Hi, we need a compact digital servo, 12 mm class, for the joints and grippers of our desktop robot kits. The ones we buy in have too much play, and they break when someone blocks the arm. We'll have about 10,000 a year made under contract, so it must go together without hand fitting. Aim for €35 apiece, tooling aside, so that we can sell it at about €90.

At 7.4 V we want 0.1 N m lasting, 0.3 N m peak and 600 degrees a second without load, over ±90 degrees. It mustn't run far past that range if the control goes wrong. It has to carry 1 kg on our existing linkage, whose 1 mm wire hooks on 9.3 mm from the axis. Play at the arm should stay under 1.5 degrees. It runs indoors, dry, at -10 to 45 °C, from a two-cell pack of 6 to 8.4 V, and may draw 1 A at most. Our lead has three wires (signal, plus, ground) and a ZHR-3 plug.

It slides in from the side between two bars, 10 mm high and 24.5 mm apart, rests on top of them and takes M2 screws on a 30 × 7.5 mm pattern. The robot's covers leave 12.5 mm for the width of the body; only the arm on top may be wider. With that arm on, everything must fit in 40 × 25 × 42 mm and weigh no more than 22 g. Customers swap arms, so the output needs the usual 25-tooth spline of the 5 mm size with an M2.5 screw.

---

### What the arm asks of a 12 mm body

One kilogram at 9.3 mm is 9.81 N × 9.3 mm = 0.091 N m, so it uses almost all the lasting torque. A stall of 0.3 N m pulls a link at 9.3 mm with 32 N. If a customer hooks a link 4.9 mm out, it pulls with 61 N.

A body 24 × 12 mm fits the bars and covers. With walls of 0.9 mm, the gear room is 10.2 mm wide. That width settles most of the layout.

### A motor that leaves a narrow window for the ratio

A coreless motor 10 mm across and 12 mm long fits upright. At 7.4 V it turns at 22,500 rpm and stalls at 2.1 mN m. Five gear stages at 92% each pass on 66% of the torque.

- Torque needs at least 0.3 / (0.0021 × 0.66) = 217 : 1, with the winding at 20 °C.
- Speed allows at most 22,500 × 6 / 600 = 225 : 1.

The train is 26/9 × 33/10 × 31/12 × 33/10 × 27/10 = 219 : 1.

| Layout | Result at the limits |
|---|---|
| Motor upright, five stages on two gear pins | Fits; chosen |
| One gear pin between motor and output | With the pin 5.55 mm from the output, the first wheel must span 7.03 mm: 61 teeth, 12.4 mm across, in a 10.2 mm room |
| Four stages, the last kept at 2.7 | The others need 4.33 each. A 43-tooth wheel on the pin beside the output reaches 4.4 mm; the shaft's surface is 3.6 mm away |
| Motor lying down | Needs a right-angle stage, whose depth of mesh must be set at assembly |

Pin A lies 5.55 mm from the output. Pin B lies 4.3 mm from pin A, swung 23 degrees sideways so that the first stage reaches the motor. The largest wheel on pin B clears the side wall by about 0.2 mm.

### Teeth and pins for a blocked arm

The last mesh carries 0.3 N m / 4.05 mm = 74 N along the pitch circle, or 79 N across the tooth. Over 2.6 mm of width at module 0.3 that is 95 MPa; a form and notch factor of about 4.1 brings the root to some 390 MPa. So the gears after the motor's own pinion are hardened steel. The earlier stages carry less and use module 0.2.

Each compound gear has its pinion directly against its wheel, which leaves a hob no room to run out. Hobbing would take two pieces and a press fit. Metal injection moulding makes one piece, and only its bore and faces need finishing.

Pin A takes both the output's 79 N and the 39 N from the gear before it, pulling much the same way. Over the 8.5 mm between its seats that bends it with about 150 N mm, or 450 MPa at 1.5 mm diameter. A 1 mm pin would see 1,500 MPa. Pin B is loaded less and is 1 mm.

The 1.5 mm pin sets the second gear's pinion. Ten teeth would leave 0.08 mm between root and bore; twelve leave 0.3 mm.

### Holding the output straight

The shaft turns in one ball bearing below and a pair above, whose middle stands 14.1 mm from the lower one's. At stall the pair takes 55 N from the teeth and 49 N from a link at 9.3 mm, so up to about 105 N. With a link at 4.9 mm it is about 150 N, and on a full pack about 170 N. A plain bore in the plastic cover would wear under that and open the last mesh. The upper bearings are 5 × 8 × 2.5 mm and the lower 3 × 6 × 2 mm.

One 5 × 8 mm bearing has a static rating of the order of 100 N, so a blocked arm would overload it by some 70%. A 9 mm one would leave a wall of 0.3 mm to pin A. The second bearing therefore lies on top of the first, in a crown on the turret that leaves the plastic over pin A thin. If the shaft is stiff and all three bearings give alike, the top one takes about 92 N of the 170 N.

A 1.5 mm spring pin through the shaft turns in a sector pocket. It meets the wall about 11 degrees beyond the commanded range. There is no clutch and no brake.

### Reading the angle with one board

A potentiometer would wear where a joint works most, so a magnet turns over a 14-bit sensor. The shaft ends 8.55 mm above the control board. A second board at the shaft would need its own wires and soldering. The cost aim decides for a small moulded carrier instead. It brings the magnet down to 2.35 mm above the one board and keeps it 4.2 mm from the steel shaft.

That board also holds the regulator, controller and motor bridge. The socket and the motor's pins are soldered straight into it, so there is no wire inside.

The controller also guards the motor. A lasting stall on a full pack would make 0.85² × 10 Ω = 7.2 W. Half a second of it puts 3.6 J into a rotor of 0.5 g, which warms by some 19 K if it is all copper. The controller then cuts the current back to 0.25 A, which still holds 0.1 N m.

### A case with metal only where it pays

Holding 0.1 N m takes a third of the stall current, 0.25 A, which makes 0.25² × 10 Ω = 0.6 W of heat. The middle case is therefore aluminium, with the motor screwed into it. It also holds the lower gear seats. Covers in aluminium too would add about 3 g and go over the mass limit, and they would cost more milling. They are moulded.

A moulding alone doesn't hold gear centres, so the top case's bearing and pin seats are milled afterwards from one zero. The two ground pins enter both cases and line them up.

| Piece | Material | Process | What it asks of the shape |
|---|---|---|---|
| Middle case | Aluminium 6061-T6 | Milled, anodised | All gear seats open upward, for one set-up |
| Top case | PA6-GF30 | Moulded, seats milled | 0.6 degree draft, parted under the ears |
| Bottom case | PA6 | Moulded | Socket window open at the rim |
| Horn | PA6-GF30 | Moulded | Draft on hub |
| Magnet carrier | PA6 | Moulded | Draft on sleeve |
| Four compound gears | Steel 42CrMo4 | Metal injection moulded, hardened | Wheel and pinion in one |
| Output gear | Steel 16MnCr5 | Metal injection moulded, case-hardened, seats ground | Gear, shaft and spline in one |
| Control board | FR4 | Etched, soldered | Notched round the case screws |
| Labels | PET | Die-cut | Flat faces |

Motor with fitted brass pinion, bearings, gear pins, washers, stop pin, magnet, socket and screws are bought.

### Closing it, and opening it again

1. Gear pins, lower bearing, motor and its two screws go into the middle case.
2. Washers, the four gears and the output shaft with its stop pin drop in from above.
3. The top case follows, with both upper bearings already pressed in.
4. From below come the glued magnet carrier, then the board with its socket. It is screwed down before the motor's pins are soldered, so they carry no load.
5. The bottom case and four long screws close the stack. Labels, horn and horn screw finish it.

The controller creeps to both stops and stores their middle as zero, so nobody has to aim the magnet. Once the horn is off, the same four screws release both covers. Changing the motor means unsoldering two pins.

### Check against the brief

| Target | Verdict |
|---|---|
| 0.3 N m peak | Missed at 45 °C, to be tested at 20 °C: 0.304 N m calculated, resting on 92% a stage, but copper at 45 °C has about 10% more resistance, which leaves about 0.28 N m. The motor must be stronger, within the 1 A. The two upper bearings have a static rating of the order of 100 N each; a stall puts up to about 105 N on the pair with the link at 9.3 mm and about 150 N at 4.9 mm. The horn's arm sees 37 MPa, close for moist PA6 but less than half of what moist PA6-GF30 bears, about 100 MPa |
| 0.1 N m lasting, 1 kg at 9.3 mm | To be tested hot: the torque is there, but 0.6 W from so small a case at 45 °C is the open point. The 1 mm wire has a 1.1 mm hole at 9.3 mm |
| 600 degrees a second | To be tested: 615 calculated, before friction, which may take only 2.5% of the motor's stall torque; if it takes more, the motor must be faster |
| ±90 degrees, safe end | Range met, stops at about 101 degrees; a full-speed hit is to be tested |
| No breakage when someone blocks the arm | To be tested: on a full pack the upper pair takes about 170 N with a link at 4.9 mm, against 2 × 100 = 200 N if it shares evenly, and the horn 37 × 8.4 / 7.4 = 42 MPa against about 100 MPa. A lasting stall would make 7.2 W, some twelve times the heat of holding 0.1 N m; the controller cuts it back to that after half a second. There is no clutch to soften a block at full speed |
| Play under 1.5 degrees | To be measured: 0.5 in the teeth and an estimated 0.3 in the bores; 1.3 with every bore at its limit, horn fit excluded. Centres 0.07 mm wide, the sum of all limits, would add up to 2 × 0.07 × tan 20° / 4.05 mm = 0.7 degrees at the last mesh and can take it past 1.5, so the limits on seats and bores must be tightened |
| 6 to 8.4 V, 1 A | To be tested: a stall draws 0.75 A × 8.4 / 7.4 = 0.85 A; a sudden reversal would draw up to twice that, so the controller limits the motor to 0.9 A. With the winding at 20 °C the peak is 0.25 N m at 6 V and 0.34 N m at 8.4 V |
| -10 to 45 °C, dry | To be tested; there are no seals |
| Bars, covers, M2 pattern | Met: 24.1 mm with the label, against 24.5; 12 mm wide, against 12.5; holes on 30 × 7.5 mm; the socket stands out 2.3 mm, but 15 mm below the ears, so it passes under the 10 mm bars |
| 40 × 25 × 42 mm | Met: 35.4 × 21.4 × 39 mm, of which the second upper bearing takes 2.5 mm of the height |
| 22 g | To be weighed: volumes and bought parts add up to about 21 g, without the components on the board; the second upper bearing, with the longer shaft and the crown, makes about 0.8 g of it |
| Plug, spline, horn screw | Plug and screw met: the socket is the S3B-ZR, made for the ZHR-3, and the M2.5 screw engages 4 mm of thread; the spline has 25 teeth and is 4.86 mm across, and its fit in customers' own arms is to be tested |
| No hand fitting | To be tested in a first batch; the washers come in one thickness and nothing is matched |
| €35 | Not costed; one board, moulded covers and one-piece gears serve it |

The weak spots are the upper bearings under a blocked arm, the missing clutch and the peak torque, which falls short at 45 °C. I can't accept a bearing that a blocked arm can ruin, hence the pair. The last two stay open: the torque needs the stronger motor, and the shock of a block at full speed has to be worked out. If the gears or bearings can't bear it, the train needs a clutch. Before release the pair's rating, and how evenly it shares the load, are still to be checked. Tests must show whether half a second is soon enough to cut the current back, and whether the gears survive a block at full speed without a clutch.

design.py (build123d, millimetres) builds the pieces and their assembly, and ends with product, the parts list, where each made piece names the folder of its shop programs. Its other words: bodies: what moves as one, the first standing still; joins: how the copies of a body hold; joints: a tree, each at 0 in the pose drawn; couples: gears, screws, belts and cables; cables: drawn only; order: each copy with the way it comes from, and how far; show: about six seconds of the product at work; stands: false if it is held, hung or bolted down; mounted: what a wall, door or bench holds; yearly: how many are made in a year; spec: the ratings, loads, sizes and flows of such a product; drives: what moves each axis; tools: tool points with their payload; tolerances: datums, sizes and fits that matter, by piece. Part 1 of 2:

FILE: design.py
"""Digital micro servo, 12 mm class: coreless motor, five spur stages, magnetic angle sensor, cross horn."""
from math import acos, atan2, cos, degrees, pi, radians, sin, sqrt, tan

from build123d import *


# Case
CASE_L, CASE_W, CASE_R = 24.0, 12.0, 1.0
SEAM_Z, DECK_Z, ROOF_Z, TURRET_Z = 6.2, 17.8, 28.8, 30.4
DRAFT, EDGE_R, LEAD_IN = 0.6, 0.2, 0.3
REGISTER_PLAY, POST_R, ROOM_R, ROOT_R = 0.05, 1.4, 0.45, 0.3
SCREW_X, SCREW_Y = 10.6, 4.6
SCREW_HEAD_D, SCREW_HEAD_H = 2.5, 0.5  # JCIS 10-70 pan head, type 2
SCREW_D, SCREW_L, SCREW_PITCH = 1.4, 22.0, 0.45
SCREW_CLEAR_D, SCREW_PILOT_D, SCREW_PILOT_DEPTH = 1.6, 1.25, 8.0
CORNERS = [(i * SCREW_X, j * SCREW_Y) for i, j in ((-1, -1), (1, -1), (1, 1), (-1, 1))]

# Top case; the ears take M2 screws
EAR_Z, EAR_T, EAR_L = 21.3, 2.7, 35.4
EAR_HOLE_D, EAR_PITCH_X, EAR_PITCH_Y, EAR_SLOT_W, EAR_SLOT_X = 2.3, 30.0, 7.5, 2.4, 14.0
NOSE_RAMP, NOSE_DROP, TAIL_RAMP, TAIL_DROP = 2.8, 1.2, 8.4, 1.5
PLATFORM_END, PLATFORM_W, PLATFORM_R, PLATFORM_TAPER = 10.8, 11.5, 0.9, 10
CREASE_R, BLEND_R = 3.0, 0.1
TURRET_D, LOBE_D, PIP_D, PIP_H = 11.2, 6.3, 2.6, 0.4
CROWN_D, CROWN_Z = 10.2, 32.9
RECESS_X, RECESS_L, RECESS_W, RECESS_DEPTH = 5.7, 6.1, 10.3, 0.2
BAND_L, BAND_W, BAND_H, BAND_DEPTH = 19.6, 6.6, 0.9, 0.1
TOP_WALL, CEILING_Z, GEAR_ROOM_D, SHAFT_HOLE_D, AXLE_BOSS_D = 0.9, 27.8, 9.4, 6.3, 2.8
SEAT_PAD_Z, AXLE_PAD_D = 27.2, 4.0

# Middle case
SPIGOT_H, TONGUE_H, TONGUE_W, TONGUE_END, TONGUE_PLAY = BAND_H, 0.8, 0.8, -6.4, 0.1
GEAR_FLOOR_Z, GEAR_POCKET_D = 17.6, 5.8
STOP_FLOOR_Z, STOP_POCKET_R, STOP_ANGLE, STOP_SLOT_W = 16.6, 4.0, 100, 1.6
PILLAR_X, PILLAR_Y, PILLAR_W, PILLAR_THREAD_DEPTH = -2.3, 3.0, 3.0, 3.8
WELL_X, WELL_L, WELL_W, WELL_R, WELL_TOP, MAGNET_WAY_D = -7.0, 7.2, 8.2, 3.2, 13.0, 5.2
MOTOR_BORE_D, MOTOR_PILOT_D, MOTOR_SPOT_FACE_D = 10.1, 3.0, 2.7
SPIGOT_Z = DECK_Z + SPIGOT_H

# Bottom case
SOLE_X, SOLE_L, SOLE_RAMP, FOOT_H, SPOT_FACE_D = -0.3, 18.4, 30, 0.5, 2.9
BOTTOM_WALL, FLOOR_T, LEDGE_W, LEDGE_Z, MOTOR_ROOM_D = 0.85, 0.7, 0.6, 1.4, 10.35

# Labels
LABEL_T, LABEL_GAP, LABEL_R = 0.1, 0.15, 0.2
SERIAL_W, SERIAL_H, SERIAL_R, SERIAL_Z = 10.0, 7.4, 1.2, 10.3

# Horn and its screw, JIS B 1111 pan head M2.5 x 5
HUB_D, HUB_Z, HORN_Z, ARM_T, ARM_W, ARM_BLEND = 7.8, 33.4, 37.9, 1.5, 4.2, 2.4
LONG_ARM, SHORT_ARM = 10.7, 9.5
LONG_HOLES, SHORT_HOLES, LINK_HOLE_D = (4.9, 7.1, 9.3), (5.8, 8.0), 1.1
RIM_D, RIM_H, HEAD_POCKET_D, HEAD_SEAT_Z = 5.8, 0.4, 4.7, 37.3
NUB_L, NUB_W, NUB_H = 0.6, 0.6, 0.2
HORN_SCREW_D, HORN_SCREW_PITCH, HORN_SCREW_L, HORN_HEAD_D, HORN_HEAD_H = 2.5, 0.45, 5.0, 4.5, 1.7
HORN_SCREW_TURN = 36

# Gear train from the motor to the output, 219 : 1; module, pinion teeth, wheel teeth, wheel width.
# The horn has 0.8 degrees of lost motion, 0.5 in the teeth and 0.3 in the bores; 1.3 with every bore at its upper limit.
# The contact ratio is 1.34 to 1.38, and above 1 with the centres 0.07 wide, the sum of all limits. The roots bear 390 MPa at stall, notch included.
STAGES = ((0.2, 9, 26, 0.8), (0.2, 10, 33, 1.0), (0.2, 12, 31, 1.4), (0.2, 10, 33, 2.0), (0.3, 10, 27, 2.6))
SHIFTS = (0.4, 0.4, 0.5, 0.4, 0.4)  # in modules, outward on the pinion and inward on the wheel
BACKLASH = (0.03, 0.03, 0.03, 0.02, 0.02)
PRESSURE_ANGLE, PINION_TOPPING = 20, 0.1  # the pinions' tips are shortened to a land of 0.4 module or more
WHEEL_GAP, END_PLAY, SMALL_LEAD_IN = 0.3, 0.2, 0.1
SHIM_T, SHIM_A, SHIM_B = 0.2, (1.6, 3.0), (1.1, 2.5)  # thickness; bore and outside
ORDINALS = {1: "First", 2: "Second", 3: "Third", 4: "Fourth"}
OUTPUT_X = -6.5
AXLE_B_ANGLE = 23
AXLE_A_D, AXLE_A_L, AXLE_A_Z = 1.5, 13.5, 16.4
AXLE_B_D, AXLE_B_L, AXLE_B_Z = 1.0, 11.0, 16.2
AXLE_PLAY, AXLE_PRESS = 0.01, 0.01  # in the gears' sized bores; in the middle case's sized seats

CENTRES = [module * (pinion + wheel) / 2 for module, pinion, wheel, _ in STAGES]
OUTPUT = (OUTPUT_X, 0)
AXLE_A = (OUTPUT_X + CENTRES[4], 0)
AXLE_B = (AXLE_A[0] + CENTRES[3] * cos(radians(AXLE_B_ANGLE)), CENTRES[3] * sin(radians(AXLE_B_ANGLE)))
MOTOR = (AXLE_B[0] + sqrt(CENTRES[0] ** 2 - AXLE_B[1] ** 2), 0)
AXES = (MOTOR, AXLE_B, AXLE_A, AXLE_B, AXLE_A, OUTPUT)
WHEEL_W = {n + 1: stage[3] for n, stage in enumerate(STAGES)}
WHEEL_Z = {n: GEAR_FLOOR_Z + SHIM_T + sum(WHEEL_W[k] + WHEEL_GAP for k in range(1, n)) for n in WHEEL_W}
GEAR_BORES = {n: (AXLE_B_D if n % 2 else AXLE_A_D) + AXLE_PLAY for n in ORDINALS}
GEAR_TOP = {1: WHEEL_Z[3], 2: WHEEL_Z[4], 3: WHEEL_Z[5], 4: SEAT_PAD_Z - END_PLAY}
GEAR_L = {n: GEAR_TOP[n] - WHEEL_Z[n] for n in ORDINALS}
GEAR_HUB_D, GEAR_HUB_L = 2.4, GEAR_TOP[4] - WHEEL_Z[5] - WHEEL_W[5]
AXLE_BOSS_Z = GEAR_TOP[3] + END_PLAY
# Seats of the axles: place, diameter, height of the mouth and of the floor
LOWER_SEATS = ((AXLE_A, AXLE_A_D - AXLE_PRESS, SPIGOT_Z, AXLE_A_Z), (AXLE_B, AXLE_B_D - AXLE_PRESS, GEAR_FLOOR_Z, AXLE_B_Z))
UPPER_SEATS = ((AXLE_A, AXLE_A_D, SEAT_PAD_Z, AXLE_A_Z + AXLE_A_L + END_PLAY), (AXLE_B, AXLE_B_D, AXLE_BOSS_Z, AXLE_B_Z + AXLE_B_L + END_PLAY))

# Output shaft; bearings by bore, outside and width; 25-tooth servo spline of the 5 mm size
UPPER_BEARING, UPPER_BEARING_Z = (5.0, 8.0, 2.5), SEAT_PAD_Z  # MR85ZZ
UPPER_BEARINGS_Z = (UPPER_BEARING_Z, UPPER_BEARING_Z + UPPER_BEARING[2])  # a pair, one on top of the other
LOWER_BEARING = (3.0, 6.0, 2.0)  # MR63
LOWER_BEARING_Z, LOWER_SEAT_Z = STOP_FLOOR_Z - LOWER_BEARING[2], STOP_FLOOR_Z - LOWER_BEARING[2] / 2
BEARING_PRESS, JOURNAL_PLAY, SHAFT_FLOAT, RING_T = 0.03, 0.005, 0.15, 0.45
JOURNAL_D, UPPER_SEAT_D, UPPER_SEAT_TOP = UPPER_BEARING[0] - JOURNAL_PLAY, UPPER_BEARING[1] - BEARING_PRESS, UPPER_BEARINGS_Z[-1] + UPPER_BEARING[2]
SHAFT_Z, SHAFT_TOP, WAIST_D, COLLAR_D, COLLAR_Z = 11.0, 36.3, 3.9, 5.8, UPPER_BEARING_Z - SHAFT_FLOAT
FLAT_L, FLAT_DEPTH = 2.0, 0.4
SPLINE_MODULE, SPLINE_TEETH, SPLINE_ANGLE, SPLINE_Z = 0.18, 25, 30, 33.3
HORN_THREAD_DEPTH = 5.0
STOP_PIN_D, STOP_PIN_L, STOP_PIN_Z, STOP_PIN_REACH = 1.5, 5.0, 17.75, 3.7  # ISO 8752

# Encoder magnet and its carrier; the magnet's face is 1.6 over the sensor's package
MAGNET_D, MAGNET_H, MAGNET_Z, GLUE_PLAY = 4.0, 2.0, 4.8, 0.05
CUP_D, CUP_Z, CUP_TOP, SLEEVE_D, SLEEVE_TOP, CARRIER_CORE_D = 5.5, 5.2, 7.8, 4.7, 14.0, 2.0

# Screws of the motor and the board: JCIS 10-70 pan head, type 1, M1.6 x 4
INNER_SCREW_D, INNER_SCREW_PITCH, INNER_SCREW_L, INNER_HEAD_D, INNER_HEAD_H, INNER_CLEAR_D = 1.6, 0.35, 4.0, 2.4, 0.5, 1.8

# Motor, coreless, size 1012, with two tapped holes in its face and two opposed terminals
MOTOR_D, MOTOR_L, MOTOR_Z, MOTOR_NOSE_D, MOTOR_NOSE_H = 10.0, 12.0, 15.8, 2.99, 0.6
MOTOR_SHAFT_D, MOTOR_SHAFT_L, MOTOR_PINION_L = 0.8, 3.0, 2.0
ROTOR_D, ROTOR_L, ROTOR_SUNK, AIR_GAP = 8.4, 8.4, 2.6, 0.2
MOTOR_SCREW_R, MOTOR_SCREW_ANGLE, MOTOR_THREAD_DEPTH = 3.5, 60, 2.2
MOTOR_PIN_D, MOTOR_PIN_R = 0.8, 3.5
MOTOR_HOLES = [(k * MOTOR_SCREW_R * cos(radians(MOTOR_SCREW_ANGLE)), k * MOTOR_SCREW_R * sin(radians(MOTOR_SCREW_ANGLE))) for k in (1, -1)]
MOTOR_SCREWS, MOTOR_SCREW_Z = [(MOTOR[0] + x, y) for x, y in MOTOR_HOLES], SPIGOT_Z - INNER_HEAD_H
MOTOR_PINS = [(MOTOR[0], k * MOTOR_PIN_R) for k in (-1, 1)]

# Socket: JST ZH, three ways, side entry (S3B-ZR), for plug ZHR-3
SOCKET_W, SOCKET_H, SOCKET_L, SOCKET_PROUD = 6.0, 3.7, 6.0, 2.3
SOCKET_WALL, SOCKET_DEPTH, SOCKET_BACK, SOCKET_PLAY = 0.5, 3.5, 4.1, 0.05
KEY_SLOT_W, KEY_SLOT_L, KEY_SLOT_Z, SOCKET_RELIEF, SOCKET_RIB, SOCKET_GROOVE_PITCH = 0.55, 1.8, 2.65, 0.15, 0.8, 3.8
CONTACT_D, CONTACT_PITCH, CONTACT_TIP, CONTACT_BEND = 0.5, 1.5, 1.2, 4.6
SOCKET_X = -CASE_L / 2 - SOCKET_PROUD
SOCKET_PINS = [(SOCKET_X + CONTACT_BEND, k * CONTACT_PITCH) for k in (1, 0, -1)]

# Control board, screwed to the two pillars of the middle case
BOARD_T, BOARD_PLAY, LEAD_PROUD, LEAD_PLAY, MOTOR_PIN_HOLE_D = 0.8, 0.2, 0.3, 0.2, 1.1
BOARD_TOP = SEAM_Z - SOCKET_PLAY - SOCKET_H
BOARD_Z = BOARD_TOP - BOARD_T
BOARD_SCREWS = [(PILLAR_X, k * PILLAR_Y) for k in (1, -1)]

UP = (Align.CENTER, Align.CENTER, Align.MIN)
DOWN = (Align.CENTER, Align.CENTER, Align.MAX)


def level(z):
    return Plane.XY.offset(z)


def drafted(outline, start, end, angle=DRAFT):
    """The outline drawn from one height to another, narrowing on its way by the draft."""
    way = Vector(0, 0, end - start).normalized()
    prisms = []
    for face in (level(start) * outline).faces():
        with BuildPart(mode=Mode.PRIVATE) as prism:
            extrude(face, amount=abs(end - start), dir=way)
            if angle:
                draft(prism.faces().filter_by(Plane.XY, reverse=True), Plane((0, 0, start), z_dir=way), angle)
        prisms.append(prism.part)
    return prisms


def discs(diameter, *places):
    with BuildSketch(mode=Mode.PRIVATE) as sketch:
        with Locations(*places):
            Circle(diameter / 2)
    return sketch.sketch


def mouth(diameter, place, z, way, size=LEAD_IN):
    """The lead-in of a bore that opens at height z, upward (way 1) or downward (way -1)."""
    return Solid.make_cone(diameter / 2 + size, diameter / 2, size, Plane((*place, z), z_dir=(0, 0, -way)))


def case_outline():
    with BuildSketch(mode=Mode.PRIVATE) as sketch:
        RectangleRounded(CASE_L, CASE_W, CASE_R)
    return sketch.sketch


def room_outline(wall, inset=0.0, corner=ROOM_R):
    """What lies inside the walls and between the four screw posts."""
    length, width, post = CASE_L - 2 * (wall + inset), CASE_W - 2 * (wall + inset), POST_R + inset
    with BuildSketch(mode=Mode.PRIVATE) as sketch:
        Rectangle(length, width)
        with GridLocations(2 * (SCREW_X + post), 2 * (SCREW_Y + post), 2, 2):
            RectangleRounded(4 * post, 4 * post, post, mode=Mode.SUBTRACT)
        if corner:
            fillet([v for v in sketch.vertices() if abs(v.X) > length / 2 - 0.01 or abs(v.Y) > width / 2 - 0.01], corner)
    return sketch.sketch


def tip_diameter(module, teeth, shift):
    return module * (teeth + 2 + 2 * shift)


def gear_outline(module, teeth, shift=0.0, backlash=0.0, topping=0.0, pressure_angle=PRESSURE_ANGLE, first_tooth=0):
    """Involute teeth, 2.25 modules deep less the topping. Each root is one full radius, tangent to both flanks."""
    alpha, pitch = radians(pressure_angle), 2 * pi / teeth
    base_r, full_r = module * teeth / 2 * cos(alpha), tip_diameter(module, teeth, shift) / 2
    tip_r, root_r = full_r - topping * module, full_r - 2.25 * module
    half_tooth = (pi / 2 + 2 * shift * tan(alpha) - backlash / module) / teeth + tan(alpha) - alpha

    def roll(r):
        return acos(min(base_r / r, 1))

    def flank(r):
        return half_tooth - tan(roll(r)) + roll(r)

    def polar(r, angle):
        return r * cos(angle), r * sin(angle)

    foot_r = root_r
    for _ in range(12):
        gap = pitch / 2 - flank(foot_r)
        foot_r = root_r / (cos(gap) - sin(gap) * tan(pi / 4 - (roll(foot_r) + gap) / 2))
    radii = [foot_r + (tip_r - foot_r) * (k / 5) ** 1.5 for k in range(6)]
    with BuildSketch(mode=Mode.PRIVATE) as gear:
        with BuildLine():
            for k in range(teeth):
                middle = radians(first_tooth) + k * pitch
                rising = Spline([polar(r, middle - flank(r)) for r in radii])
                falling = Spline([polar(r, middle + flank(r)) for r in reversed(radii)])
                ThreePointArc(rising @ 1, polar(tip_r, middle), falling @ 0)
                ThreePointArc(falling @ 1, polar(root_r, middle + pitch / 2), polar(foot_r, middle + pitch - flank(foot_r)))
        make_face()
    return gear.sketch


def wheel_outline(stage, first_tooth):
    module, _, teeth, _ = STAGES[stage]
    return gear_outline(module, teeth, -SHIFTS[stage], BACKLASH[stage], first_tooth=first_tooth)


def pinion_outline(stage, first_tooth=0):
    module, teeth, _, _ = STAGES[stage]
    return gear_outline(module, teeth, SHIFTS[stage], topping=PINION_TOPPING, first_tooth=first_tooth)


def spline_outline():
    return gear_outline(SPLINE_MODULE, SPLINE_TEETH, pressure_angle=SPLINE_ANGLE)


def roof_block():
    """All that lies under the roof, which falls toward both ends; it reaches beyond the case all round."""
    with BuildPart() as block:
        with BuildSketch(Plane.XZ) as side:
            nose, tail = -CASE_L / 2, CASE_L / 2
            Polygon((nose - NOSE_RAMP, EAR_Z), (tail + TAIL_RAMP, EAR_Z), (tail + TAIL_RAMP, ROOF_Z - 2 * TAIL_DROP), (tail - TAIL_RAMP, ROOF_Z),
                    (nose + NOSE_RAMP, ROOF_Z), (nose - NOSE_RAMP, ROOF_Z - 2 * NOSE_DROP), align=None)
            fillet(side.vertices().group_by(Axis.Y)[-1], CREASE_R)
        extrude(amount=CASE_W, both=True)
    return block.part


def top_case_body():
    """The moulding before its three seats."""
    roof, lean = roof_block(), tan(radians(DRAFT))
    # Hood
    with BuildPart() as hood:
        add(drafted(case_outline(), EAR_Z, TURRET_Z))
        add(roof, mode=Mode.INTERSECT)
        rim = [e for e in hood.edges() if e.bounding_box().min.Z > EAR_Z + EAR_T]
        fillet([e for e in rim if abs(e.center().Y) > CASE_R or abs(e.center().X) > SCREW_X], EDGE_R)
    # Level platform for the label, with sloping sides
    with BuildSketch() as foot:
        with Locations((PLATFORM_END / 2, 0)):
            RectangleRounded(PLATFORM_END, PLATFORM_W, PLATFORM_R)
    with BuildPart() as platform:
        add(drafted(foot.sketch, ROOF_Z - TAIL_DROP, ROOF_Z, PLATFORM_TAPER))
        fillet(platform.edges().group_by(Axis.Z)[-1], EDGE_R)
    # Turret over the output bearing, flattened flush with the end wall, with its lobe and pip over axle A
    turret_foot = ROOF_Z - 2 * NOSE_DROP
    with BuildSketch() as plan:
        add(discs(TURRET_D, OUTPUT))
        add(discs(LOBE_D, AXLE_A))
        Rectangle(CASE_L - 2 * (turret_foot - EAR_Z) * lean, CASE_W, mode=Mode.INTERSECT)
        fillet([v for v in plan.vertices() if abs(v.Y) > CASE_R], 2 * CASE_R)
    with BuildPart() as turret:
        add(drafted(plan.sketch, turret_foot, TURRET_Z))
        fillet(turret.edges().group_by(Axis.Z)[-1], EDGE_R)
        with Locations((*AXLE_A, TURRET_Z)):
            Cylinder(PIP_D / 2, PIP_H, align=UP)
        fillet(turret.edges().group_by(Axis.Z)[-1], EDGE_R / 2)
    # Crown round the second bearing, rooted in the turret; the plastic over axle A stays thin
    with BuildPart() as crown:
        add(drafted(discs(CROWN_D, OUTPUT), ROOF_Z, CROWN_Z))
        fillet(crown.edges().group_by(Axis.Z)[-1], EDGE_R)
    # Blend round the turret's foot, which runs out at the roof's rim
    with BuildPart() as turret_blend:
        add([roof, turret.part])
        fillet(new_edges(roof, turret.part, combined=turret_blend.part), BLEND_R)
        with BuildSketch(level(turret_foot)):
            RectangleRounded(CASE_L - 3 * EDGE_R, CASE_W - 3 * EDGE_R, 2 * CASE_R)
        extrude(amount=ROOF_Z + EDGE_R - turret_foot, mode=Mode.INTERSECT)
    # Forked ears, their upper edges rounded and their roots blended into the hood
    with BuildSketch() as fork:
        Rectangle(EAR_L, CASE_W)
        with GridLocations(EAR_L, 0, 2, 1):
            SlotOverall(EAR_L - 2 * EAR_SLOT_X, EAR_SLOT_W, mode=Mode.SUBTRACT)
        fillet([v for v in fork.vertices() if abs(v.X) > EAR_L / 2 - CASE_R], CASE_R)
    with BuildPart() as ears:
        add(drafted(fork.sketch, EAR_Z, EAR_Z + EAR_T))
        with GridLocations(EAR_PITCH_X, EAR_PITCH_Y, 2, 2):
            Hole(EAR_HOLE_D / 2)
        fillet(ears.edges().group_by(Axis.Z)[-1], BLEND_R)
    with BuildPart() as ear_blend:
        add(drafted(case_outline(), EAR_Z, turret_foot))
        with Locations((0, 0, EAR_Z)):
            Box(CASE_L + 2 * CASE_R, 2 * CASE_W, EAR_T, align=UP)
            fillet(ear_blend.faces().filter_by(Plane.XY).sort_by(Axis.Z)[-2].inner_wires()[0].edges(), BLEND_R)
            Box(EAR_L, CASE_W - 2 * EDGE_R, 2 * EAR_T, align=UP, mode=Mode.INTERSECT)
    # Shallow bands along the seam
    with BuildSketch() as bands:
        Rectangle(BAND_L, CASE_W)
        Rectangle(CASE_L, BAND_W)
        Rectangle(CASE_L - 2 * BAND_DEPTH, CASE_W - 2 * BAND_DEPTH, mode=Mode.SUBTRACT)
    # Gear room, whose ceiling follows the two slopes
    with BuildPart() as room:
        add(drafted(room_outline(TOP_WALL), DECK_Z, CEILING_Z))
        fillet(room.edges().group_by(Axis.Z)[-1], ROOT_R)
        with BuildSketch(level(CEILING_Z)):
            with Locations((-CASE_L / 2, 0)):
                Rectangle(2 * NOSE_RAMP + TOP_WALL, CASE_W)
            add(discs(GEAR_ROOM_D, OUTPUT), mode=Mode.SUBTRACT)
        extrude(amount=TOP_WALL, dir=(0, 0, -1), mode=Mode.SUBTRACT)
        with BuildSketch(Plane.XZ):
            Polygon((CASE_L / 2 - TAIL_RAMP, CEILING_Z), (CASE_L / 2, CEILING_Z - TAIL_DROP), (CASE_L / 2, CEILING_Z), align=None)
        extrude(amount=CASE_W, both=True, mode=Mode.SUBTRACT)
        with BuildSketch(level(SEAT_PAD_Z)):
            add(discs(TURRET_D, OUTPUT))
            add(discs(AXLE_PAD_D, AXLE_A))
        extrude(amount=CEILING_Z - SEAT_PAD_Z, mode=Mode.SUBTRACT)
    with BuildPart() as case:
        for feature in (hood, platform, turret, turret_blend, ears, ear_blend, crown):
            add(feature.part)
        add(drafted(case_outline(), EAR_Z, DECK_Z))
        add(drafted(bands.sketch, DECK_Z, DECK_Z + BAND_H, 0), mode=Mode.SUBTRACT)
        with Locations((RECESS_X, 0, ROOF_Z)):
            Box(RECESS_L, RECESS_W, RECESS_DEPTH, align=DOWN, mode=Mode.SUBTRACT)
        # Gear room, with a pad round the bearing and axle A and a boss for axle B
        add(room.part, mode=Mode.SUBTRACT)
        add(drafted(discs(AXLE_BOSS_D, AXLE_B), CEILING_Z, AXLE_BOSS_Z))
        with Locations((*OUTPUT, CROWN_Z)):
            Hole(SHAFT_HOLE_D / 2, CROWN_Z - SEAT_PAD_Z)
        # Lead-ins of the seats
        add(mouth(UPPER_SEAT_D, OUTPUT, SEAT_PAD_Z, -1), mode=Mode.SUBTRACT)
        add([mouth(d, place, start, -1, 2 * SMALL_LEAD_IN) for place, d, start, _ in UPPER_SEATS], mode=Mode.SUBTRACT)
        # Pilots of the case screws
        add(drafted(discs(SCREW_PILOT_D, *CORNERS), DECK_Z, DECK_Z + SCREW_PILOT_DEPTH), mode=Mode.SUBTRACT)
    return case.part


def make_top_case():
    with BuildPart() as case:
        add(top_case_body())
        # Seats of the two MR85ZZ bearings, as deep as both are wide, and of the two axles
        for place, d, start, end in ((OUTPUT, UPPER_SEAT_D, SEAT_PAD_Z, UPPER_SEAT_TOP), *UPPER_SEATS):
            with Locations((*place, start)):
                Cylinder(d / 2, end - start, align=UP, mode=Mode.SUBTRACT)
    return case.part


def spigot_outline():
    return room_outline(TOP_WALL, REGISTER_PLAY, ROOM_R - REGISTER_PLAY)


def tongue_outline():
    start = POST_R + TONGUE_PLAY - SCREW_X
    with BuildSketch(mode=Mode.PRIVATE) as sketch:
        with Locations(((start + TONGUE_END) / 2, 0)):
            with GridLocations(0, CASE_W - 2 * (BOTTOM_WALL + TONGUE_PLAY) - TONGUE_W, 1, 2):
                SlotOverall(TONGUE_END - start, TONGUE_W)
    return sketch.sketch


def stop_outline():
    """The sector that the stop pin sweeps. It ends in two slots, whose far walls take the pin along its side."""
    with BuildSketch(mode=Mode.PRIVATE) as sketch:
        Circle(STOP_POCKET_R)
        spread = STOP_POCKET_R * tan(radians(180 - STOP_ANGLE))
        Polygon((0, 0), (STOP_POCKET_R, -spread), (STOP_POCKET_R, spread), align=None, mode=Mode.SUBTRACT)
        for side in (1, -1):
            with PolarLocations(STOP_PIN_REACH / 2, 1, 180 + side * STOP_ANGLE):
                SlotCenterToCenter(STOP_PIN_REACH, STOP_SLOT_W)
    return Pos(*OUTPUT) * sketch.sketch


def pillar_outline():
    """Round about the board's screws, and drawn out to the walls of the bottom case, which they locate."""
    reach = CASE_W / 2 - BOTTOM_WALL - 1.5 * TONGUE_PLAY - PILLAR_W / 2
    with BuildSketch(mode=Mode.PRIVATE) as sketch:
        with Locations((PILLAR_X, 0)), GridLocations(0, PILLAR_Y + reach, 1, 2):
            SlotCenterToCenter(reach - PILLAR_Y, PILLAR_W, rotation=90)
    return sketch.sketch


def well_outline():
    with BuildSketch(mode=Mode.PRIVATE) as sketch:
        with Locations((WELL_X, 0)):
            RectangleRounded(WELL_L, WELL_W, WELL_R)
    return sketch.sketch


def make_middle_case():
    with BuildPart() as case:
        extrude(level(SEAM_Z) * case_outline(), amount=DECK_Z - SEAM_Z)
        # Spigot and tongues that locate the two mouldings
        extrude(level(DECK_Z) * spigot_outline(), amount=SPIGOT_H, dir=(0, 0, 1))
        extrude(level(SEAM_Z) * tongue_outline(), amount=TONGUE_H, dir=(0, 0, -1))
        chamfer(case.edges().group_by(Axis.Z)[-1] + case.edges().group_by(Axis.Z)[0], EDGE_R)
        # From above: pockets for the stop pin and the first wheel, seats of the MR63 bearing and the axles
        for pocket, floor in ((stop_outline(), STOP_FLOOR_Z), (discs(GEAR_POCKET_D, AXLE_B), GEAR_FLOOR_Z)):
            extrude(level(SPIGOT_Z) * pocket, amount=SPIGOT_Z - floor, dir=(0, 0, -1), mode=Mode.SUBTRACT)
        for place, d, floor in ((OUTPUT, LOWER_BEARING[1], LOWER_BEARING_Z), (OUTPUT, MAGNET_WAY_D, WELL_TOP), (MOTOR, MOTOR_PILOT_D, MOTOR_Z)):
            with Locations((*place, SPIGOT_Z)):
                Hole(d / 2, SPIGOT_Z - floor)
        add(mouth(LOWER_BEARING[1], OUTPUT, SPIGOT_Z, 1), mode=Mode.SUBTRACT)
        for place, d, start, floor in LOWER_SEATS:
            with Locations((*place, start)):
                CounterSinkHole(d / 2, d / 2 + SMALL_LEAD_IN, start - floor, 90)
        with Locations(*CORNERS):
            Hole(SCREW_CLEAR_D / 2)
        # Two screws hold the motor and clock its terminals
        with Locations(*[(*place, SPIGOT_Z) for place in MOTOR_SCREWS]):
            CounterBoreHole(INNER_CLEAR_D / 2, MOTOR_SPOT_FACE_D / 2, SPIGOT_Z - MOTOR_SCREW_Z, SPIGOT_Z - MOTOR_Z)
        # From below: motor bore, well for the magnet's carrier, tapped pillars for the board
        with Locations((*MOTOR, SEAM_Z)):
            Cylinder(MOTOR_BORE_D / 2, MOTOR_Z - SEAM_Z, align=UP, mode=Mode.SUBTRACT)
        add(mouth(MOTOR_BORE_D, MOTOR, SEAM_Z, -1), mode=Mode.SUBTRACT)
        extrude(level(SEAM_Z) * well_outline(), amount=WELL_TOP - SEAM_Z, mode=Mode.SUBTRACT)
        extrude(level(BOARD_TOP) * pillar_outline(), amount=SEAM_Z - BOARD_TOP, dir=(0, 0, 1))
        with Locations(*[(*place, BOARD_TOP) for place in BOARD_SCREWS]):
            Cylinder(INNER_SCREW_D / 2, PILLAR_THREAD_DEPTH, align=UP, mode=Mode.SUBTRACT)
            Cylinder((INNER_SCREW_D - INNER_SCREW_PITCH) / 2, PILLAR_THREAD_DEPTH + 2 * INNER_SCREW_PITCH, align=UP, mode=Mode.SUBTRACT)
    return case.part


def make_bottom_case():
    # The sole ramps up to a step at each end, where the screw heads lie in spot faces
    with BuildPart() as steps:
        with BuildSketch(Plane.XZ):
            with Locations((SOLE_X, 0)), GridLocations(CASE_L, 0, 2, 1):
                Trapezoid(CASE_L - SOLE_L, FOOT_H, SOLE_RAMP, align=(Align.CENTER, Align.MIN))
        extrude(amount=CASE_W, both=True)
    with BuildPart() as sump:
        add(drafted(room_outline(BOTTOM_WALL, LEDGE_W, ROOM_R), LEDGE_Z, FLOOR_T, 0))
        fillet(sump.edges().group_by(Axis.Z)[0], ROOT_R)
        with Locations((0, 0, FLOOR_T)):
            add(steps.part, mode=Mode.SUBTRACT)
    with BuildPart() as case:
        add(drafted(case_outline(), SEAM_Z, 0))
        fillet(case.edges().group_by(Axis.Z)[0], EDGE_R)
        add(steps.part, mode=Mode.SUBTRACT)
        add(drafted(discs(SPOT_FACE_D, *CORNERS), 0, FOOT_H), mode=Mode.SUBTRACT)
        # Room with a ledge that stays clear of the control board, relieved round the motor
        add(drafted(room_outline(BOTTOM_WALL), SEAM_Z, LEDGE_Z), mode=Mode.SUBTRACT)
        add(sump.part, mode=Mode.SUBTRACT)
        add(drafted(discs(MOTOR_ROOM_D, MOTOR), SEAM_Z, BOARD_TOP), mode=Mode.SUBTRACT)
        add(drafted(discs(SCREW_CLEAR_D, *CORNERS), SEAM_Z, FOOT_H), mode=Mode.SUBTRACT)
        # Window for the socket: its sill and the middle case take a tug on the lead
        sill = BOARD_TOP - 2 * SOCKET_PLAY
        with BuildSketch(Plane.YZ.offset(-CASE_L / 2)):
            with Locations((0, (SEAM_Z + sill) / 2)):
                Trapezoid(SOCKET_W + BOARD_PLAY, SEAM_Z - sill, 90 - DRAFT, rotation=180)
        extrude(amount=2 * BOTTOM_WALL, mode=Mode.SUBTRACT)
    return case.part


def make_horn():
    underside = HORN_Z - ARM_T
    with BuildPart() as horn:
        with BuildSketch(level(underside)) as cross:
            SlotOverall(2 * SHORT_ARM, ARM_W)
            SlotOverall(2 * LONG_ARM, ARM_W, rotation=90)
            fillet(cross.vertices().sort_by_distance((0, 0, 0))[:4], ARM_BLEND)
        extrude(amount=ARM_T, dir=(0, 0, 1))
        fillet(horn.edges().group_by(Axis.Z)[-1], EDGE_R)
        add(drafted(discs(HUB_D, (0, 0)), underside, HUB_Z))
        fillet(horn.edges().group_by(Axis.Z)[0], EDGE_R)
        # Rim round the screw head, with a nub between each two arms
        with Locations((0, 0, HORN_Z)):
            Cylinder(RIM_D / 2, RIM_H, align=UP)
            fillet(horn.edges().group_by(Axis.Z)[-1], EDGE_R / 2)
            with PolarLocations(RIM_D / 2, 4, 45):
                Box(2 * NUB_L, NUB_W, NUB_H, align=UP)
        with Locations((0, 0, HORN_Z + RIM_H)):
            CounterBoreHole((HORN_SCREW_D + LEAD_PLAY) / 2, HEAD_POCKET_D / 2, HORN_Z + RIM_H - HEAD_SEAT_Z)
        # Holes for the links
        for radii, angle in ((SHORT_HOLES, 0), (LONG_HOLES, 90)):
            for radius in radii:
                with Locations((0, 0, HORN_Z)), PolarLocations(radius, 2, angle):
                    Hole(LINK_HOLE_D / 2)
        # Socket for the 25-tooth spline
        extrude(level(HUB_Z) * spline_outline(), amount=SHAFT_TOP - HUB_Z, dir=(0, 0, 1), mode=Mode.SUBTRACT)
        depth = 2.5 * SPLINE_MODULE
        add(mouth(SPLINE_MODULE * (SPLINE_TEETH - 2.75), (0, 0), HUB_Z, -1, depth), mode=Mode.SUBTRACT)
    return horn.part


def shaft_profile():
    foot, seat = LOWER_BEARING[0] / 2, JOURNAL_D / 2
    gear, spline = tip_diameter(STAGES[4][0], STAGES[4][2], -SHIFTS[4]) / 2, tip_diameter(SPLINE_MODULE, SPLINE_TEETH, 0) / 2
    low, high = WHEEL_Z[5], WHEEL_Z[5] + WHEEL_W[5]
    shoulder = WAIST_D / 2 - (low - STOP_FLOOR_Z) * tan(radians(DRAFT))
    return [(foot - SMALL_LEAD_IN, SHAFT_Z), (foot, SHAFT_Z + LEAD_IN), (foot, STOP_FLOOR_Z), (shoulder, STOP_FLOOR_Z),
            (WAIST_D / 2, low), (gear, low), (gear, high), (COLLAR_D / 2, high), (COLLAR_D / 2, COLLAR_Z), (seat, COLLAR_Z),
            (seat, SPLINE_Z - LEAD_IN), (spline, SPLINE_Z), (spline, SHAFT_TOP - LEAD_IN), (spline - LEAD_IN, SHAFT_TOP)]


def shaft_flat(play=0.0):
    """What the flat takes off the shaft's foot; with play, the key that lies on it."""
    d = LOWER_BEARING[0]
    return Solid.make_box(d / 2, d, FLAT_L - 2 * play, Plane((d / 2 - FLAT_DEPTH + play / 2, -d / 2, SHAFT_Z)))


def output_gear_body():
    """Shaft, gear and spline before the holes."""
    with BuildSketch() as gear_gaps:
        Circle(CASE_W / 2)
        add(wheel_outline(4, 180), mode=Mode.SUBTRACT)
    with BuildSketch() as spline_gaps:
        Circle(COLLAR_D / 2)
        add(spline_outline(), mode=Mode.SUBTRACT)
    with BuildPart() as gear:
        with BuildSketch(Plane.XZ):
            Polygon((0, SHAFT_Z), *shaft_profile(), (0, SHAFT_TOP), align=None)
        revolve(axis=Axis.Z)
        extrude(level(WHEEL_Z[5]) * gear_gaps.sketch, amount=WHEEL_W[5], dir=(0, 0, 1), mode=Mode.SUBTRACT)
        extrude(level(SPLINE_Z) * spline_gaps.sketch, amount=SHAFT_TOP - SPLINE_Z, dir=(0, 0, 1), mode=Mode.SUBTRACT)
    return gear.part


def make_output_gear():
    with BuildPart() as gear:
        add(output_gear_body())
        with Locations((0, 0, SHAFT_TOP)):
            Hole(HORN_SCREW_D / 2, HORN_THREAD_DEPTH)
            Hole((HORN_SCREW_D - HORN_SCREW_PITCH) / 2, HORN_THREAD_DEPTH + 2 * HORN_SCREW_PITCH)
        add(shaft_flat(), mode=Mode.SUBTRACT)
        with Locations((0, 0, STOP_PIN_Z)):
            Cylinder(STOP_PIN_D / 2, 2 * WAIST_D, rotation=(0, 90, 0), mode=Mode.SUBTRACT)
    return gear.part


def make_magnet_carrier():
    # It brings the magnet down to the sensor on the control board, away from the steel shaft
    bore, pocket = LOWER_BEARING[0] + GLUE_PLAY, MAGNET_D + GLUE_PLAY
    with BuildPart() as socket:
        with Locations((0, 0, SHAFT_Z)):
            Cylinder(bore / 2, SLEEVE_TOP - SHAFT_Z, align=UP)
        add(shaft_flat(2 * GLUE_PLAY), mode=Mode.SUBTRACT)
    with BuildPart() as carrier:
        add(drafted(discs(CUP_D, (0, 0)), CUP_TOP, CUP_Z))
        add(drafted(discs(SLEEVE_D, (0, 0)), CUP_TOP, SLEEVE_TOP))
        add(socket.part, mode=Mode.SUBTRACT)
        add(drafted(discs(CARRIER_CORE_D, (0, 0)), SHAFT_Z, CUP_Z), mode=Mode.SUBTRACT)
        with Locations((0, 0, MAGNET_Z)):
            Cylinder(pocket / 2, MAGNET_H, align=UP, mode=Mode.SUBTRACT)
        add([mouth(bore, (0, 0), SLEEVE_TOP, 1), mouth(pocket, (0, 0), CUP_Z, -1, 2 * SMALL_LEAD_IN)], mode=Mode.SUBTRACT)
    return carrier.part


def mesh_angle(stage):
    """The direction from a stage's pinion to its wheel."""
    (x0, y0), (x1, y1) = AXES[stage], AXES[stage + 1]
    return degrees(atan2(y1 - y0, x1 - x0))


def compound_gear(n, hub=0.0):
    """Wheel and pinion in one. A gap of the wheel faces its driver, and a tooth of the pinion the next wheel."""
    width, teeth = WHEEL_W[n], STAGES[n - 1][2]
    wheel = wheel_outline(n - 1, mesh_angle(n - 1) + 180 + 180 / teeth)
    pinion = pinion_outline(n, mesh_angle(n))
    with BuildPart() as gear:
        extrude(wheel, amount=width, dir=(0, 0, 1))
        extrude(level(width) * pinion, amount=GEAR_L[n] - width - hub, dir=(0, 0, 1))
        if hub:
            Cylinder(GEAR_HUB_D / 2, GEAR_L[n], align=UP)
        Hole(GEAR_BORES[n] / 2)
        add(mouth(GEAR_BORES[n], (0, 0), 0, -1, SMALL_LEAD_IN), mode=Mode.SUBTRACT)
    return gear.part


def make_first_gear():
    return compound_gear(1)


def make_second_gear():
    return compound_gear(2)


def make_third_gear():
    return compound_gear(3)


def make_fourth_gear():
    """Its pinion ends in a plain hub, which stops just below the upper bearing."""
    return compound_gear(4, GEAR_HUB_L)


def make_motor_pinion():
    with BuildPart() as gear:
        extrude(pinion_outline(0), amount=MOTOR_PINION_L, dir=(0, 0, 1))
        Hole(MOTOR_SHAFT_D / 2)
        add([mouth(MOTOR_SHAFT_D, (0, 0), z, way, SMALL_LEAD_IN) for z, way in ((0, -1), (MOTOR_PINION_L, 1))], mode=Mode.SUBTRACT)
    return gear.part


def board_outline():
    return room_outline(BOTTOM_WALL, BOARD_PLAY, ROOM_R - BOARD_PLAY)


def make_control_board():
    with BuildPart() as board:
        extrude(board_outline(), amount=BOARD_T, dir=(0, 0, 1))
        for places, d in ((SOCKET_PINS, CONTACT_D + LEAD_PLAY), (MOTOR_PINS, MOTOR_PIN_HOLE_D), (BOARD_SCREWS, INNER_CLEAR_D)):
            with Locations(*places):
                Hole(d / 2)
    return board.part


def make_type_label():
    with BuildPart() as label:
        with BuildSketch():
            RectangleRounded(RECESS_L - 2 * LABEL_GAP, RECESS_W - 2 * LABEL_GAP, LABEL_R)
        extrude(amount=LABEL_T)
    return label.part


def make_serial_label():
    with BuildPart() as label:
        with BuildSketch():
            RectangleRounded(SERIAL_H, SERIAL_W, SERIAL_R)
        extrude(amount=LABEL_T)
    return label.part


def make_motor():
    with BuildPart() as motor:
        Cylinder(MOTOR_D / 2, MOTOR_L, align=DOWN)
        chamfer(motor.edges().filter_by(GeomType.CIRCLE), LEAD_IN)
        Cylinder(MOTOR_NOSE_D / 2, MOTOR_NOSE_H, align=UP)
        chamfer(motor.edges().group_by(Axis.Z)[-1], SMALL_LEAD_IN)
        with Locations((0, 0, -ROTOR_SUNK - ROTOR_L / 2)):
            Cylinder(ROTOR_D / 2 + AIR_GAP, ROTOR_L + 2 * REGISTER_PLAY, mode=Mode.SUBTRACT)
            Cylinder((MOTOR_SHAFT_D + REGISTER_PLAY) / 2, MOTOR_L, align=UP, mode=Mode.SUBTRACT)
        with Locations(*MOTOR_HOLES):
            Hole(INNER_SCREW_D / 2, MOTOR_THREAD_DEPTH)
        with Locations(*[(0, y, -MOTOR_L) for _, y in MOTOR_PINS]):
            Cylinder(MOTOR_PIN_D / 2, MOTOR_Z - MOTOR_L - BOARD_Z + LEAD_PROUD, align=DOWN)
        chamfer(motor.edges().group_by(Axis.Z)[0], 2 * SMALL_LEAD_IN)
    return motor.part


def make_motor_rotor():
    with BuildPart() as rotor:
        with Locations((0, 0, -ROTOR_SUNK)):
            Cylinder(ROTOR_D / 2, ROTOR_L, align=DOWN)
            Cylinder(MOTOR_SHAFT_D / 2, ROTOR_SUNK + MOTOR_SHAFT_L, align=UP)
    return rotor.part


def ring(inside, outside, width):
    with BuildPart() as part:
        Cylinder(outside / 2, width, align=UP)
        Hole(inside / 2)
        chamfer(part.edges().filter_by(GeomType.CIRCLE), SMALL_LEAD_IN)
    return part.part


def make_inner_ring(bore, outside, width):
    return ring(bore, bore + 2 * RING_T, width)


def make_outer_ring(bore, outside, width):
    """With the room of the balls, their cage and the shields."""
    return ring(bore + 2 * RING_T + 2 * REGISTER_PLAY, outside, width)


def upper_pair(make_ring):
    """The same ring of both upper bearings, which are pressed in together and drawn as one piece."""
    bearing_ring = make_ring(*UPPER_BEARING)
    with BuildPart() as pair:
        for z in UPPER_BEARINGS_Z:
            with Locations((0, 0, z)):
                add(bearing_ring)
    return pair.part


def make_thrust_washer(bore, outside):
    with BuildPart() as washer:
        Cylinder(outside / 2, SHIM_T, align=UP)
        Hole(bore / 2)
    return washer.part


def make_pin(diameter, length):
    with BuildPart() as pin:
        Cylinder(diameter / 2, length, align=UP)
        chamfer(pin.edges().filter_by(GeomType.CIRCLE), min(diameter / 10, EDGE_R))
    return pin.part


def make_spring_pin():
    with BuildPart() as pin:
        add(make_pin(STOP_PIN_D, STOP_PIN_L))
        Hole(0.3 * STOP_PIN_D)
        Box(STOP_PIN_D, STOP_PIN_D / 10, STOP_PIN_L, align=(Align.MIN, Align.CENTER, Align.MIN), mode=Mode.SUBTRACT)
    return pin.part


def make_screw(diameter, length, head_d, head_h, crown=0.55):
    """Pan head with a cross recess; the crown is the domed share of the head's height."""
    rim = (head_d / 2, (1 - crown) * head_h)
    with BuildPart() as screw:
        with BuildSketch(Plane.XZ):
            with BuildLine():
                Polyline((0, head_h), (0, -length), (0.4 * diameter, -length), (diameter / 2, 0.1 * diameter - length),
                         (diameter / 2, 0), (head_d / 2, 0), rim)
                TangentArc((0.15 * head_d, head_h), rim, tangent=(1, 0))
                Line((0.15 * head_d, head_h), (0, head_h))
            make_face()
        revolve(axis=Axis.Z)
        for plane in (Plane.XZ, Plane.YZ):
            with BuildSketch(plane):
                Polygon((-0.29 * head_d, head_h), (-0.08 * head_d, 0.2 * head_h), (0.08 * head_d, 0.2 * head_h), (0.29 * head_d, head_h), align=None)
            extrude(amount=0.065 * head_d, both=True, mode=Mode.SUBTRACT)
        with Locations((0, 0, head_h)):
            Cone(0.06 * head_d, 0.18 * head_d, 0.8 * head_h, align=DOWN, mode=Mode.SUBTRACT)
    return screw.part


def make_socket():
    """The mouth lies at x = 0 and the face that stands on the board at z = 0."""
    front = (Align.MIN, Align.CENTER, Align.MIN)
    with BuildPart() as socket:
        Box(SOCKET_L, SOCKET_W, SOCKET_H, align=front)
        with Locations((0, 0, SOCKET_WALL)):
            Box(SOCKET_DEPTH, SOCKET_W - 2 * SOCKET_WALL, SOCKET_H - 2 * SOCKET_WALL, align=front, mode=Mode.SUBTRACT)
        with Locations((SOCKET_BACK, 0, 0)):
            Box(SOCKET_L, SOCKET_W - 2 * SOCKET_WALL, SOCKET_H, align=front, mode=Mode.SUBTRACT)
        # Slots for the plug's keys
        with BuildSketch(Plane.XZ):
            with Locations((0, KEY_SLOT_Z)):
                SlotOverall(2 * KEY_SLOT_L, KEY_SLOT_W)
        extrude(amount=SOCKET_W, both=True, mode=Mode.SUBTRACT)
        lips = socket.edges().filter_by(Axis.Y).group_by(Axis.X)[0]
        chamfer(lips.filter_by_position(Axis.Z, KEY_SLOT_Z - 0.6 * KEY_SLOT_W, KEY_SLOT_Z + 0.6 * KEY_SLOT_W), SOCKET_RELIEF)
        # Three ribs below, two grooves above
        with BuildSketch(Plane.YZ):
            with GridLocations((SOCKET_W - SOCKET_RIB) / 2, 0, 2, 1):
                Rectangle((SOCKET_W - 3 * SOCKET_RIB) / 2, 2 * SOCKET_RELIEF)
            with Locations((0, SOCKET_H)):
                with GridLocations(SOCKET_GROOVE_PITCH, 0, 2, 1):
                    Rectangle(SOCKET_RIB, SOCKET_RELIEF)
            with Locations((0, SOCKET_H / 2)):
                with GridLocations(CONTACT_PITCH, 0, 3, 1):
                    Circle(CONTACT_D / 2)
        extrude(amount=SOCKET_L, mode=Mode.SUBTRACT)
    return socket.part


def make_socket_contact():
    with BuildPart() as contact:
        with BuildLine(Plane.XZ):
            FilletPolyline((CONTACT_TIP, SOCKET_H / 2), (CONTACT_BEND, SOCKET_H / 2), (CONTACT_BEND, -BOARD_T - LEAD_PROUD), radius=CONTACT_D)
        with BuildSketch(Plane.YZ.offset(CONTACT_TIP)):
            with Locations((0, SOCKET_H / 2)):
                Circle(CONTACT_D / 2)
        sweep()
    return contact.part

if __name__ == "__main__":
    contact = make_socket_contact()
    case_screw = make_screw(SCREW_D, SCREW_L, SCREW_HEAD_D, SCREW_HEAD_H, crown=0.3)
    horn_screw = make_screw(HORN_SCREW_D, HORN_SCREW_L, HORN_HEAD_D, HORN_HEAD_H)
    inner_screw = make_screw(INNER_SCREW_D, INNER_SCREW_L, INNER_HEAD_D, INNER_HEAD_H, crown=0.3)
    assembly = Compound(children=[
        Location() * make_middle_case(),  # Middle case-1
        Location() * make_top_case(),  # Top case-1
        Location() * make_bottom_case(),  # Bottom case-1
        *[Location((*corner, FOOT_H), (180, 0, 0)) * case_screw for corner in CORNERS],  # Case screw
        Location((*MOTOR, MOTOR_Z)) * make_motor(),  # Motor-1
        Location((*MOTOR, MOTOR_Z)) * make_motor_rotor(),  # Motor rotor-1
        Location((*MOTOR, MOTOR_Z + MOTOR_SHAFT_L - MOTOR_PINION_L), mesh_angle(0)) * make_motor_pinion(),  # Motor pinion-1
        *[Location((*place, MOTOR_SCREW_Z)) * inner_screw for place in MOTOR_SCREWS],  # Motor screw
        Location((*AXLE_A, AXLE_A_Z)) * make_pin(AXLE_A_D, AXLE_A_L),  # Axle A-1
        Location((*AXLE_B, AXLE_B_Z)) * make_pin(AXLE_B_D, AXLE_B_L),  # Axle B-1
        Location((*AXLE_A, SPIGOT_Z)) * make_thrust_washer(*SHIM_A),  # Thrust washer A-1
        Location((*AXLE_B, GEAR_FLOOR_Z)) * make_thrust_washer(*SHIM_B),  # Thrust washer B-1
        Location((*AXES[1], WHEEL_Z[1])) * make_first_gear(),  # First gear-1
        Location((*AXES[2], WHEEL_Z[2])) * make_second_gear(),  # Second gear-1
        Location((*AXES[3], WHEEL_Z[3])) * make_third_gear(),  # Third gear-1
        Location((*AXES[4], WHEEL_Z[4])) * make_fourth_gear(),  # Fourth gear-1
        Location((*OUTPUT, 0)) * make_output_gear(),  # Output gear-1
        Location((OUTPUT_X - STOP_PIN_REACH, 0, STOP_PIN_Z), (0, 90, 0)) * make_spring_pin(),  # Stop pin-1
        Location((*OUTPUT, 0)) * make_magnet_carrier(),  # Magnet carrier-1
        Location((*OUTPUT, MAGNET_Z)) * make_pin(MAGNET_D, MAGNET_H),  # Encoder magnet-1
        Location((*OUTPUT, LOWER_BEARING_Z)) * make_outer_ring(*LOWER_BEARING),  # Lower bearing outer-1
        Location((*OUTPUT, LOWER_BEARING_Z)) * make_inner_ring(*LOWER_BEARING),  # Lower bearing inner-1
        Location((*OUTPUT, 0)) * upper_pair(make_outer_ring),  # Upper bearing outer-1
        Location((*OUTPUT, 0)) * upper_pair(make_inner_ring),  # Upper bearing inner-1
        Location((*OUTPUT, 0)) * make_horn(),  # Horn-1
        Location((*OUTPUT, HEAD_SEAT_Z), HORN_SCREW_TURN) * horn_screw,  # Horn screw-1
        Location((0, 0, BOARD_Z)) * make_control_board(),  # Control board-1
        *[Location((*place, BOARD_Z), (180, 0, 0)) * inner_screw for place in BOARD_SCREWS],  # Board screw
        Location((SOCKET_X, 0, BOARD_TOP)) * make_socket(),  # Socket-1
        *[Location((SOCKET_X, y, BOARD_TOP)) * contact for _, y in SOCKET_PINS],  # Socket contact
        Location((RECESS_X, 0, ROOF_Z - RECESS_DEPTH)) * make_type_label(),  # Type label-1
        Location((-CASE_L / 2, 0, SERIAL_Z), (0, -90, 0)) * make_serial_label(),  # Serial label-1
    ])

SHAFTS = ["rotor", *[f"gear {n}" for n in ORDINALS], "output"]
GEARS = ["Motor pinion-1", *[f"{name} gear-1" for name in ORDINALS.values()], "Output gear-1"]
CONTACTS = [f"Socket contact-{k}" for k in (1, 2, 3)]
ABOVE, BELOW = [0, 0, 1], [0, 0, -1]
STEEL = {"material": "alloy steel 42CrMo4", "finish": "steel"}
MOTOR_UNIT = "coreless DC motor 10 x 12, 7.4 V 1.2 W, 22500 rpm, with tapped face, suppression varistor, solder pins and fitted 9-tooth brass pinion"
INNER_SCREW = {"bought": "precision pan head screw M1.6 x 4, cross recess, JCIS 10-70, with thread lock patch", "material": "stainless steel 304", "finish": "steel",
               "grams": 0.06, "threads": [{"male": True, "d": INNER_SCREW_D, "pitch": INNER_SCREW_PITCH, "from": [0, 0, 0], "to": [0, 0, -INNER_SCREW_L]}]}
SOCKET_UNIT = "JST ZH connector S3B-ZR, 3 ways, 1 A"

product = {
    "name": "Digital micro robot servo",
    "yearly": 10000,
    "pieces": {
        "Middle case": {"folder": "middle_case", "material": "aluminium 6061-T6", "finish": "anodised aluminium"},
        "Top case": {"folder": "top_case", "material": "PA6-GF30", "finish": "#38383a plastic"},
        "Bottom case": {"folder": "bottom_case", "material": "PA6", "finish": "#38383a plastic"},
        "Horn": {"folder": "horn", "material": "PA6-GF30", "finish": "#e2e3e5 plastic"},
        "Output gear": {"folder": "output_gear", "material": "case-hardening steel 16MnCr5", "finish": "nickel"},
        "Magnet carrier": {"folder": "magnet_carrier", "material": "PA6", "finish": "#e2e3e5 plastic"},
        **{f"{name} gear": {"folder": f"{name.lower()}_gear", **STEEL} for name in ORDINALS.values()},
        "Control board": {"folder": "control_board", "material": "FR4", "finish": "green plastic"},
        "Type label": {"folder": "type_label", "material": "PET", "finish": "black plastic"},
        "Serial label": {"folder": "serial_label", "material": "PET", "finish": "#c8c8c8 plastic"},
        "Motor": {"bought": MOTOR_UNIT, "material": "steel", "finish": "nickel", "grams": 3.8,
                  "threads": [{"male": False, "d": INNER_SCREW_D, "pitch": INNER_SCREW_PITCH, "from": [*hole, 0], "to": [*hole, -MOTOR_THREAD_DEPTH]}
                              for hole in MOTOR_HOLES]},
        "Motor rotor": {"bought": MOTOR_UNIT, "material": "steel", "finish": "copper", "grams": 0.5},
        "Motor pinion": {"bought": MOTOR_UNIT, "material": "brass", "finish": "brass", "grams": 0.04},
        "Motor screw": INNER_SCREW,
        "Axle A": {"bought": "hardened ground dowel pin 1.5 h4 x 13.5, 60 HRC", "material": "bearing steel 100Cr6", "finish": "steel", "grams": 0.19},
        "Axle B": {"bought": "hardened ground dowel pin 1 h4 x 11, 60 HRC", "material": "bearing steel 100Cr6", "finish": "steel", "grams": 0.07},
        "Thrust washer A": {"bought": "thrust washer 1.6 x 3 x 0.2, graphite-filled nylon", "material": "PA6", "finish": "black plastic", "grams": 0.001},
        "Thrust washer B": {"bought": "thrust washer 1.1 x 2.5 x 0.2, graphite-filled nylon", "material": "PA6", "finish": "black plastic", "grams": 0.001},
        "Stop pin": {"bought": "spring pin 1.5 x 5, ISO 8752", "material": "spring steel", "finish": "blackened steel", "grams": 0.04},
        "Encoder magnet": {"bought": "neodymium magnet 4 x 2, N35H, poled across its diameter", "material": "neodymium", "finish": "nickel", "grams": 0.19},
        "Lower bearing outer": {"bought": "ball bearing MR63, 3 x 6 x 2", "material": "steel", "finish": "steel", "grams": 0.14},
        "Lower bearing inner": {"bought": "ball bearing MR63, 3 x 6 x 2", "material": "steel", "finish": "steel", "grams": 0.06},
        "Upper bearing outer": {"bought": "pair of shielded stainless ball bearings MR85ZZ, each 5 x 8 x 2.5", "material": "stainless steel", "finish": "steel", "grams": 0.44},
        "Upper bearing inner": {"bought": "pair of shielded stainless ball bearings MR85ZZ, each 5 x 8 x 2.5", "material": "stainless steel", "finish": "steel", "grams": 0.24},
        "Socket": {"bought": SOCKET_UNIT, "material": "PA6", "finish": "#d6bc9c plastic", "grams": 0.08},
        "Socket contact": {"bought": SOCKET_UNIT, "material": "brass", "finish": "tin", "grams": 0.01},
        "Board screw": INNER_SCREW,
        "Horn screw": {"bought": "pan head screw M2.5 x 5, cross recess, JIS B 1111, with thread lock patch", "material": "steel", "finish": "nickel", "grams": 0.3,
                       "threads": [{"male": True, "d": HORN_SCREW_D, "pitch": HORN_SCREW_PITCH, "from": [0, 0, 0], "to": [0, 0, -HORN_SCREW_L]}]},
        "Case screw": {"bought": "precision tapping screw 1.4 x 22 for plastics, pan head, cross recess", "material": "steel", "finish": "blackened steel",
                       "grams": 0.26, "threads": [{"male": True, "d": SCREW_D, "pitch": -SCREW_PITCH, "from": [0, 0, 0], "to": [0, 0, -SCREW_L]}]},
    },
    "bodies": {
        "case": ["Middle case-1"],
        "output": ["Output gear-1", "Stop pin-1", "Magnet carrier-1", "Encoder magnet-1", "Lower bearing inner-1", "Upper bearing inner-1", "Horn-1", "Horn screw-1"],
        **{SHAFTS[n]: [GEARS[n]] for n in ORDINALS},
        "rotor": ["Motor rotor-1", "Motor pinion-1"],
    },
    "joins": [
        ["Axle A-1", "Middle case-1", "press"],
        ["Axle B-1", "Middle case-1", "press"],
        ["Upper bearing outer-1", "Top case-1", "press"],  # the shaft is a sliding fit in both inner rings
        ["Lower bearing inner-1", "Output gear-1", "press"],  # a push fit on a js5 seat, drawn size on size
        ["Stop pin-1", "Output gear-1", "press"],  # 1.7 across when free, drawn as closed in its hole
        ["Magnet carrier-1", "Output gear-1", "glue"],
        ["Encoder magnet-1", "Magnet carrier-1", "glue"],
        ["Control board-1", "Motor-1", "solder"],
        *[[contact, "Control board-1", "solder"] for contact in CONTACTS],
        ["Type label-1", "Top case-1", "glue"],
        ["Serial label-1", "Middle case-1", "glue"],
    ],
    # The controller keeps the output's range; the stop pin meets the case 11 degrees beyond it.
    # The compound gears run in grease, straight on hardened axles that are pressed into the middle case and seated in the top case.
    "joints": [
        {"name": "output", "type": "hinge", "on": "case", "moves": "output", "at": [*OUTPUT, UPPER_BEARING_Z], "axis": ABOVE, "range": [-90, 90]},
        *[{"name": SHAFTS[n], "type": "hinge", "on": "case", "moves": SHAFTS[n], "at": [*AXES[n], WHEEL_Z.get(n, MOTOR_Z)], "axis": ABOVE}
          for n in reversed(range(len(STAGES)))],
    ],
    "couples": [{"follows": SHAFTS[n], "drive": SHAFTS[n + 1], "ratio": -STAGES[n][2] / STAGES[n][1], "between": GEARS[n:n + 2]}
                for n in reversed(range(len(STAGES)))],
    # 2.1 mN m at stall, 219 : 1, 92% a stage; 0.10 s for 60 degrees
    "drives": [{"joint": "output", "by": ["Motor-1", "Motor rotor-1"], "rated": 0.1, "peak": 0.3, "speed": 600, "brake": False}],
    "tools": [{"on": "Horn-1", "at": [OUTPUT_X, -LONG_HOLES[-1], HORN_Z], "payload_kg": 1.0}],
    # Supply rail: 7.4 V (6 to 8.4), 0.75 A at stall, from socket pins 2 and 3; the command comes in on pin 1.
    # Logic rail: 3.3 V, 20 mA, from the regulator on the control board.
    # Motor: bridge of four MOSFETs rated 5 A, through the motor's two pins, which are soldered into the control board.
    # Angle sensor: MT6701 on the control board, under the magnet, read as a 14-bit number by SSI.
    # The controller takes (reading - stored zero) modulo one turn, so the wrap lies 180 degrees from centre however the magnet is bonded.
    # Shunt, supply divider and thermistor lie on the control board. There is no brake, fan or stop button, and no wire inside the case.
    # The controller limits the motor to 0.9 A, and to 0.25 A once the arm has stayed blocked for half a second.
    "cables": [],
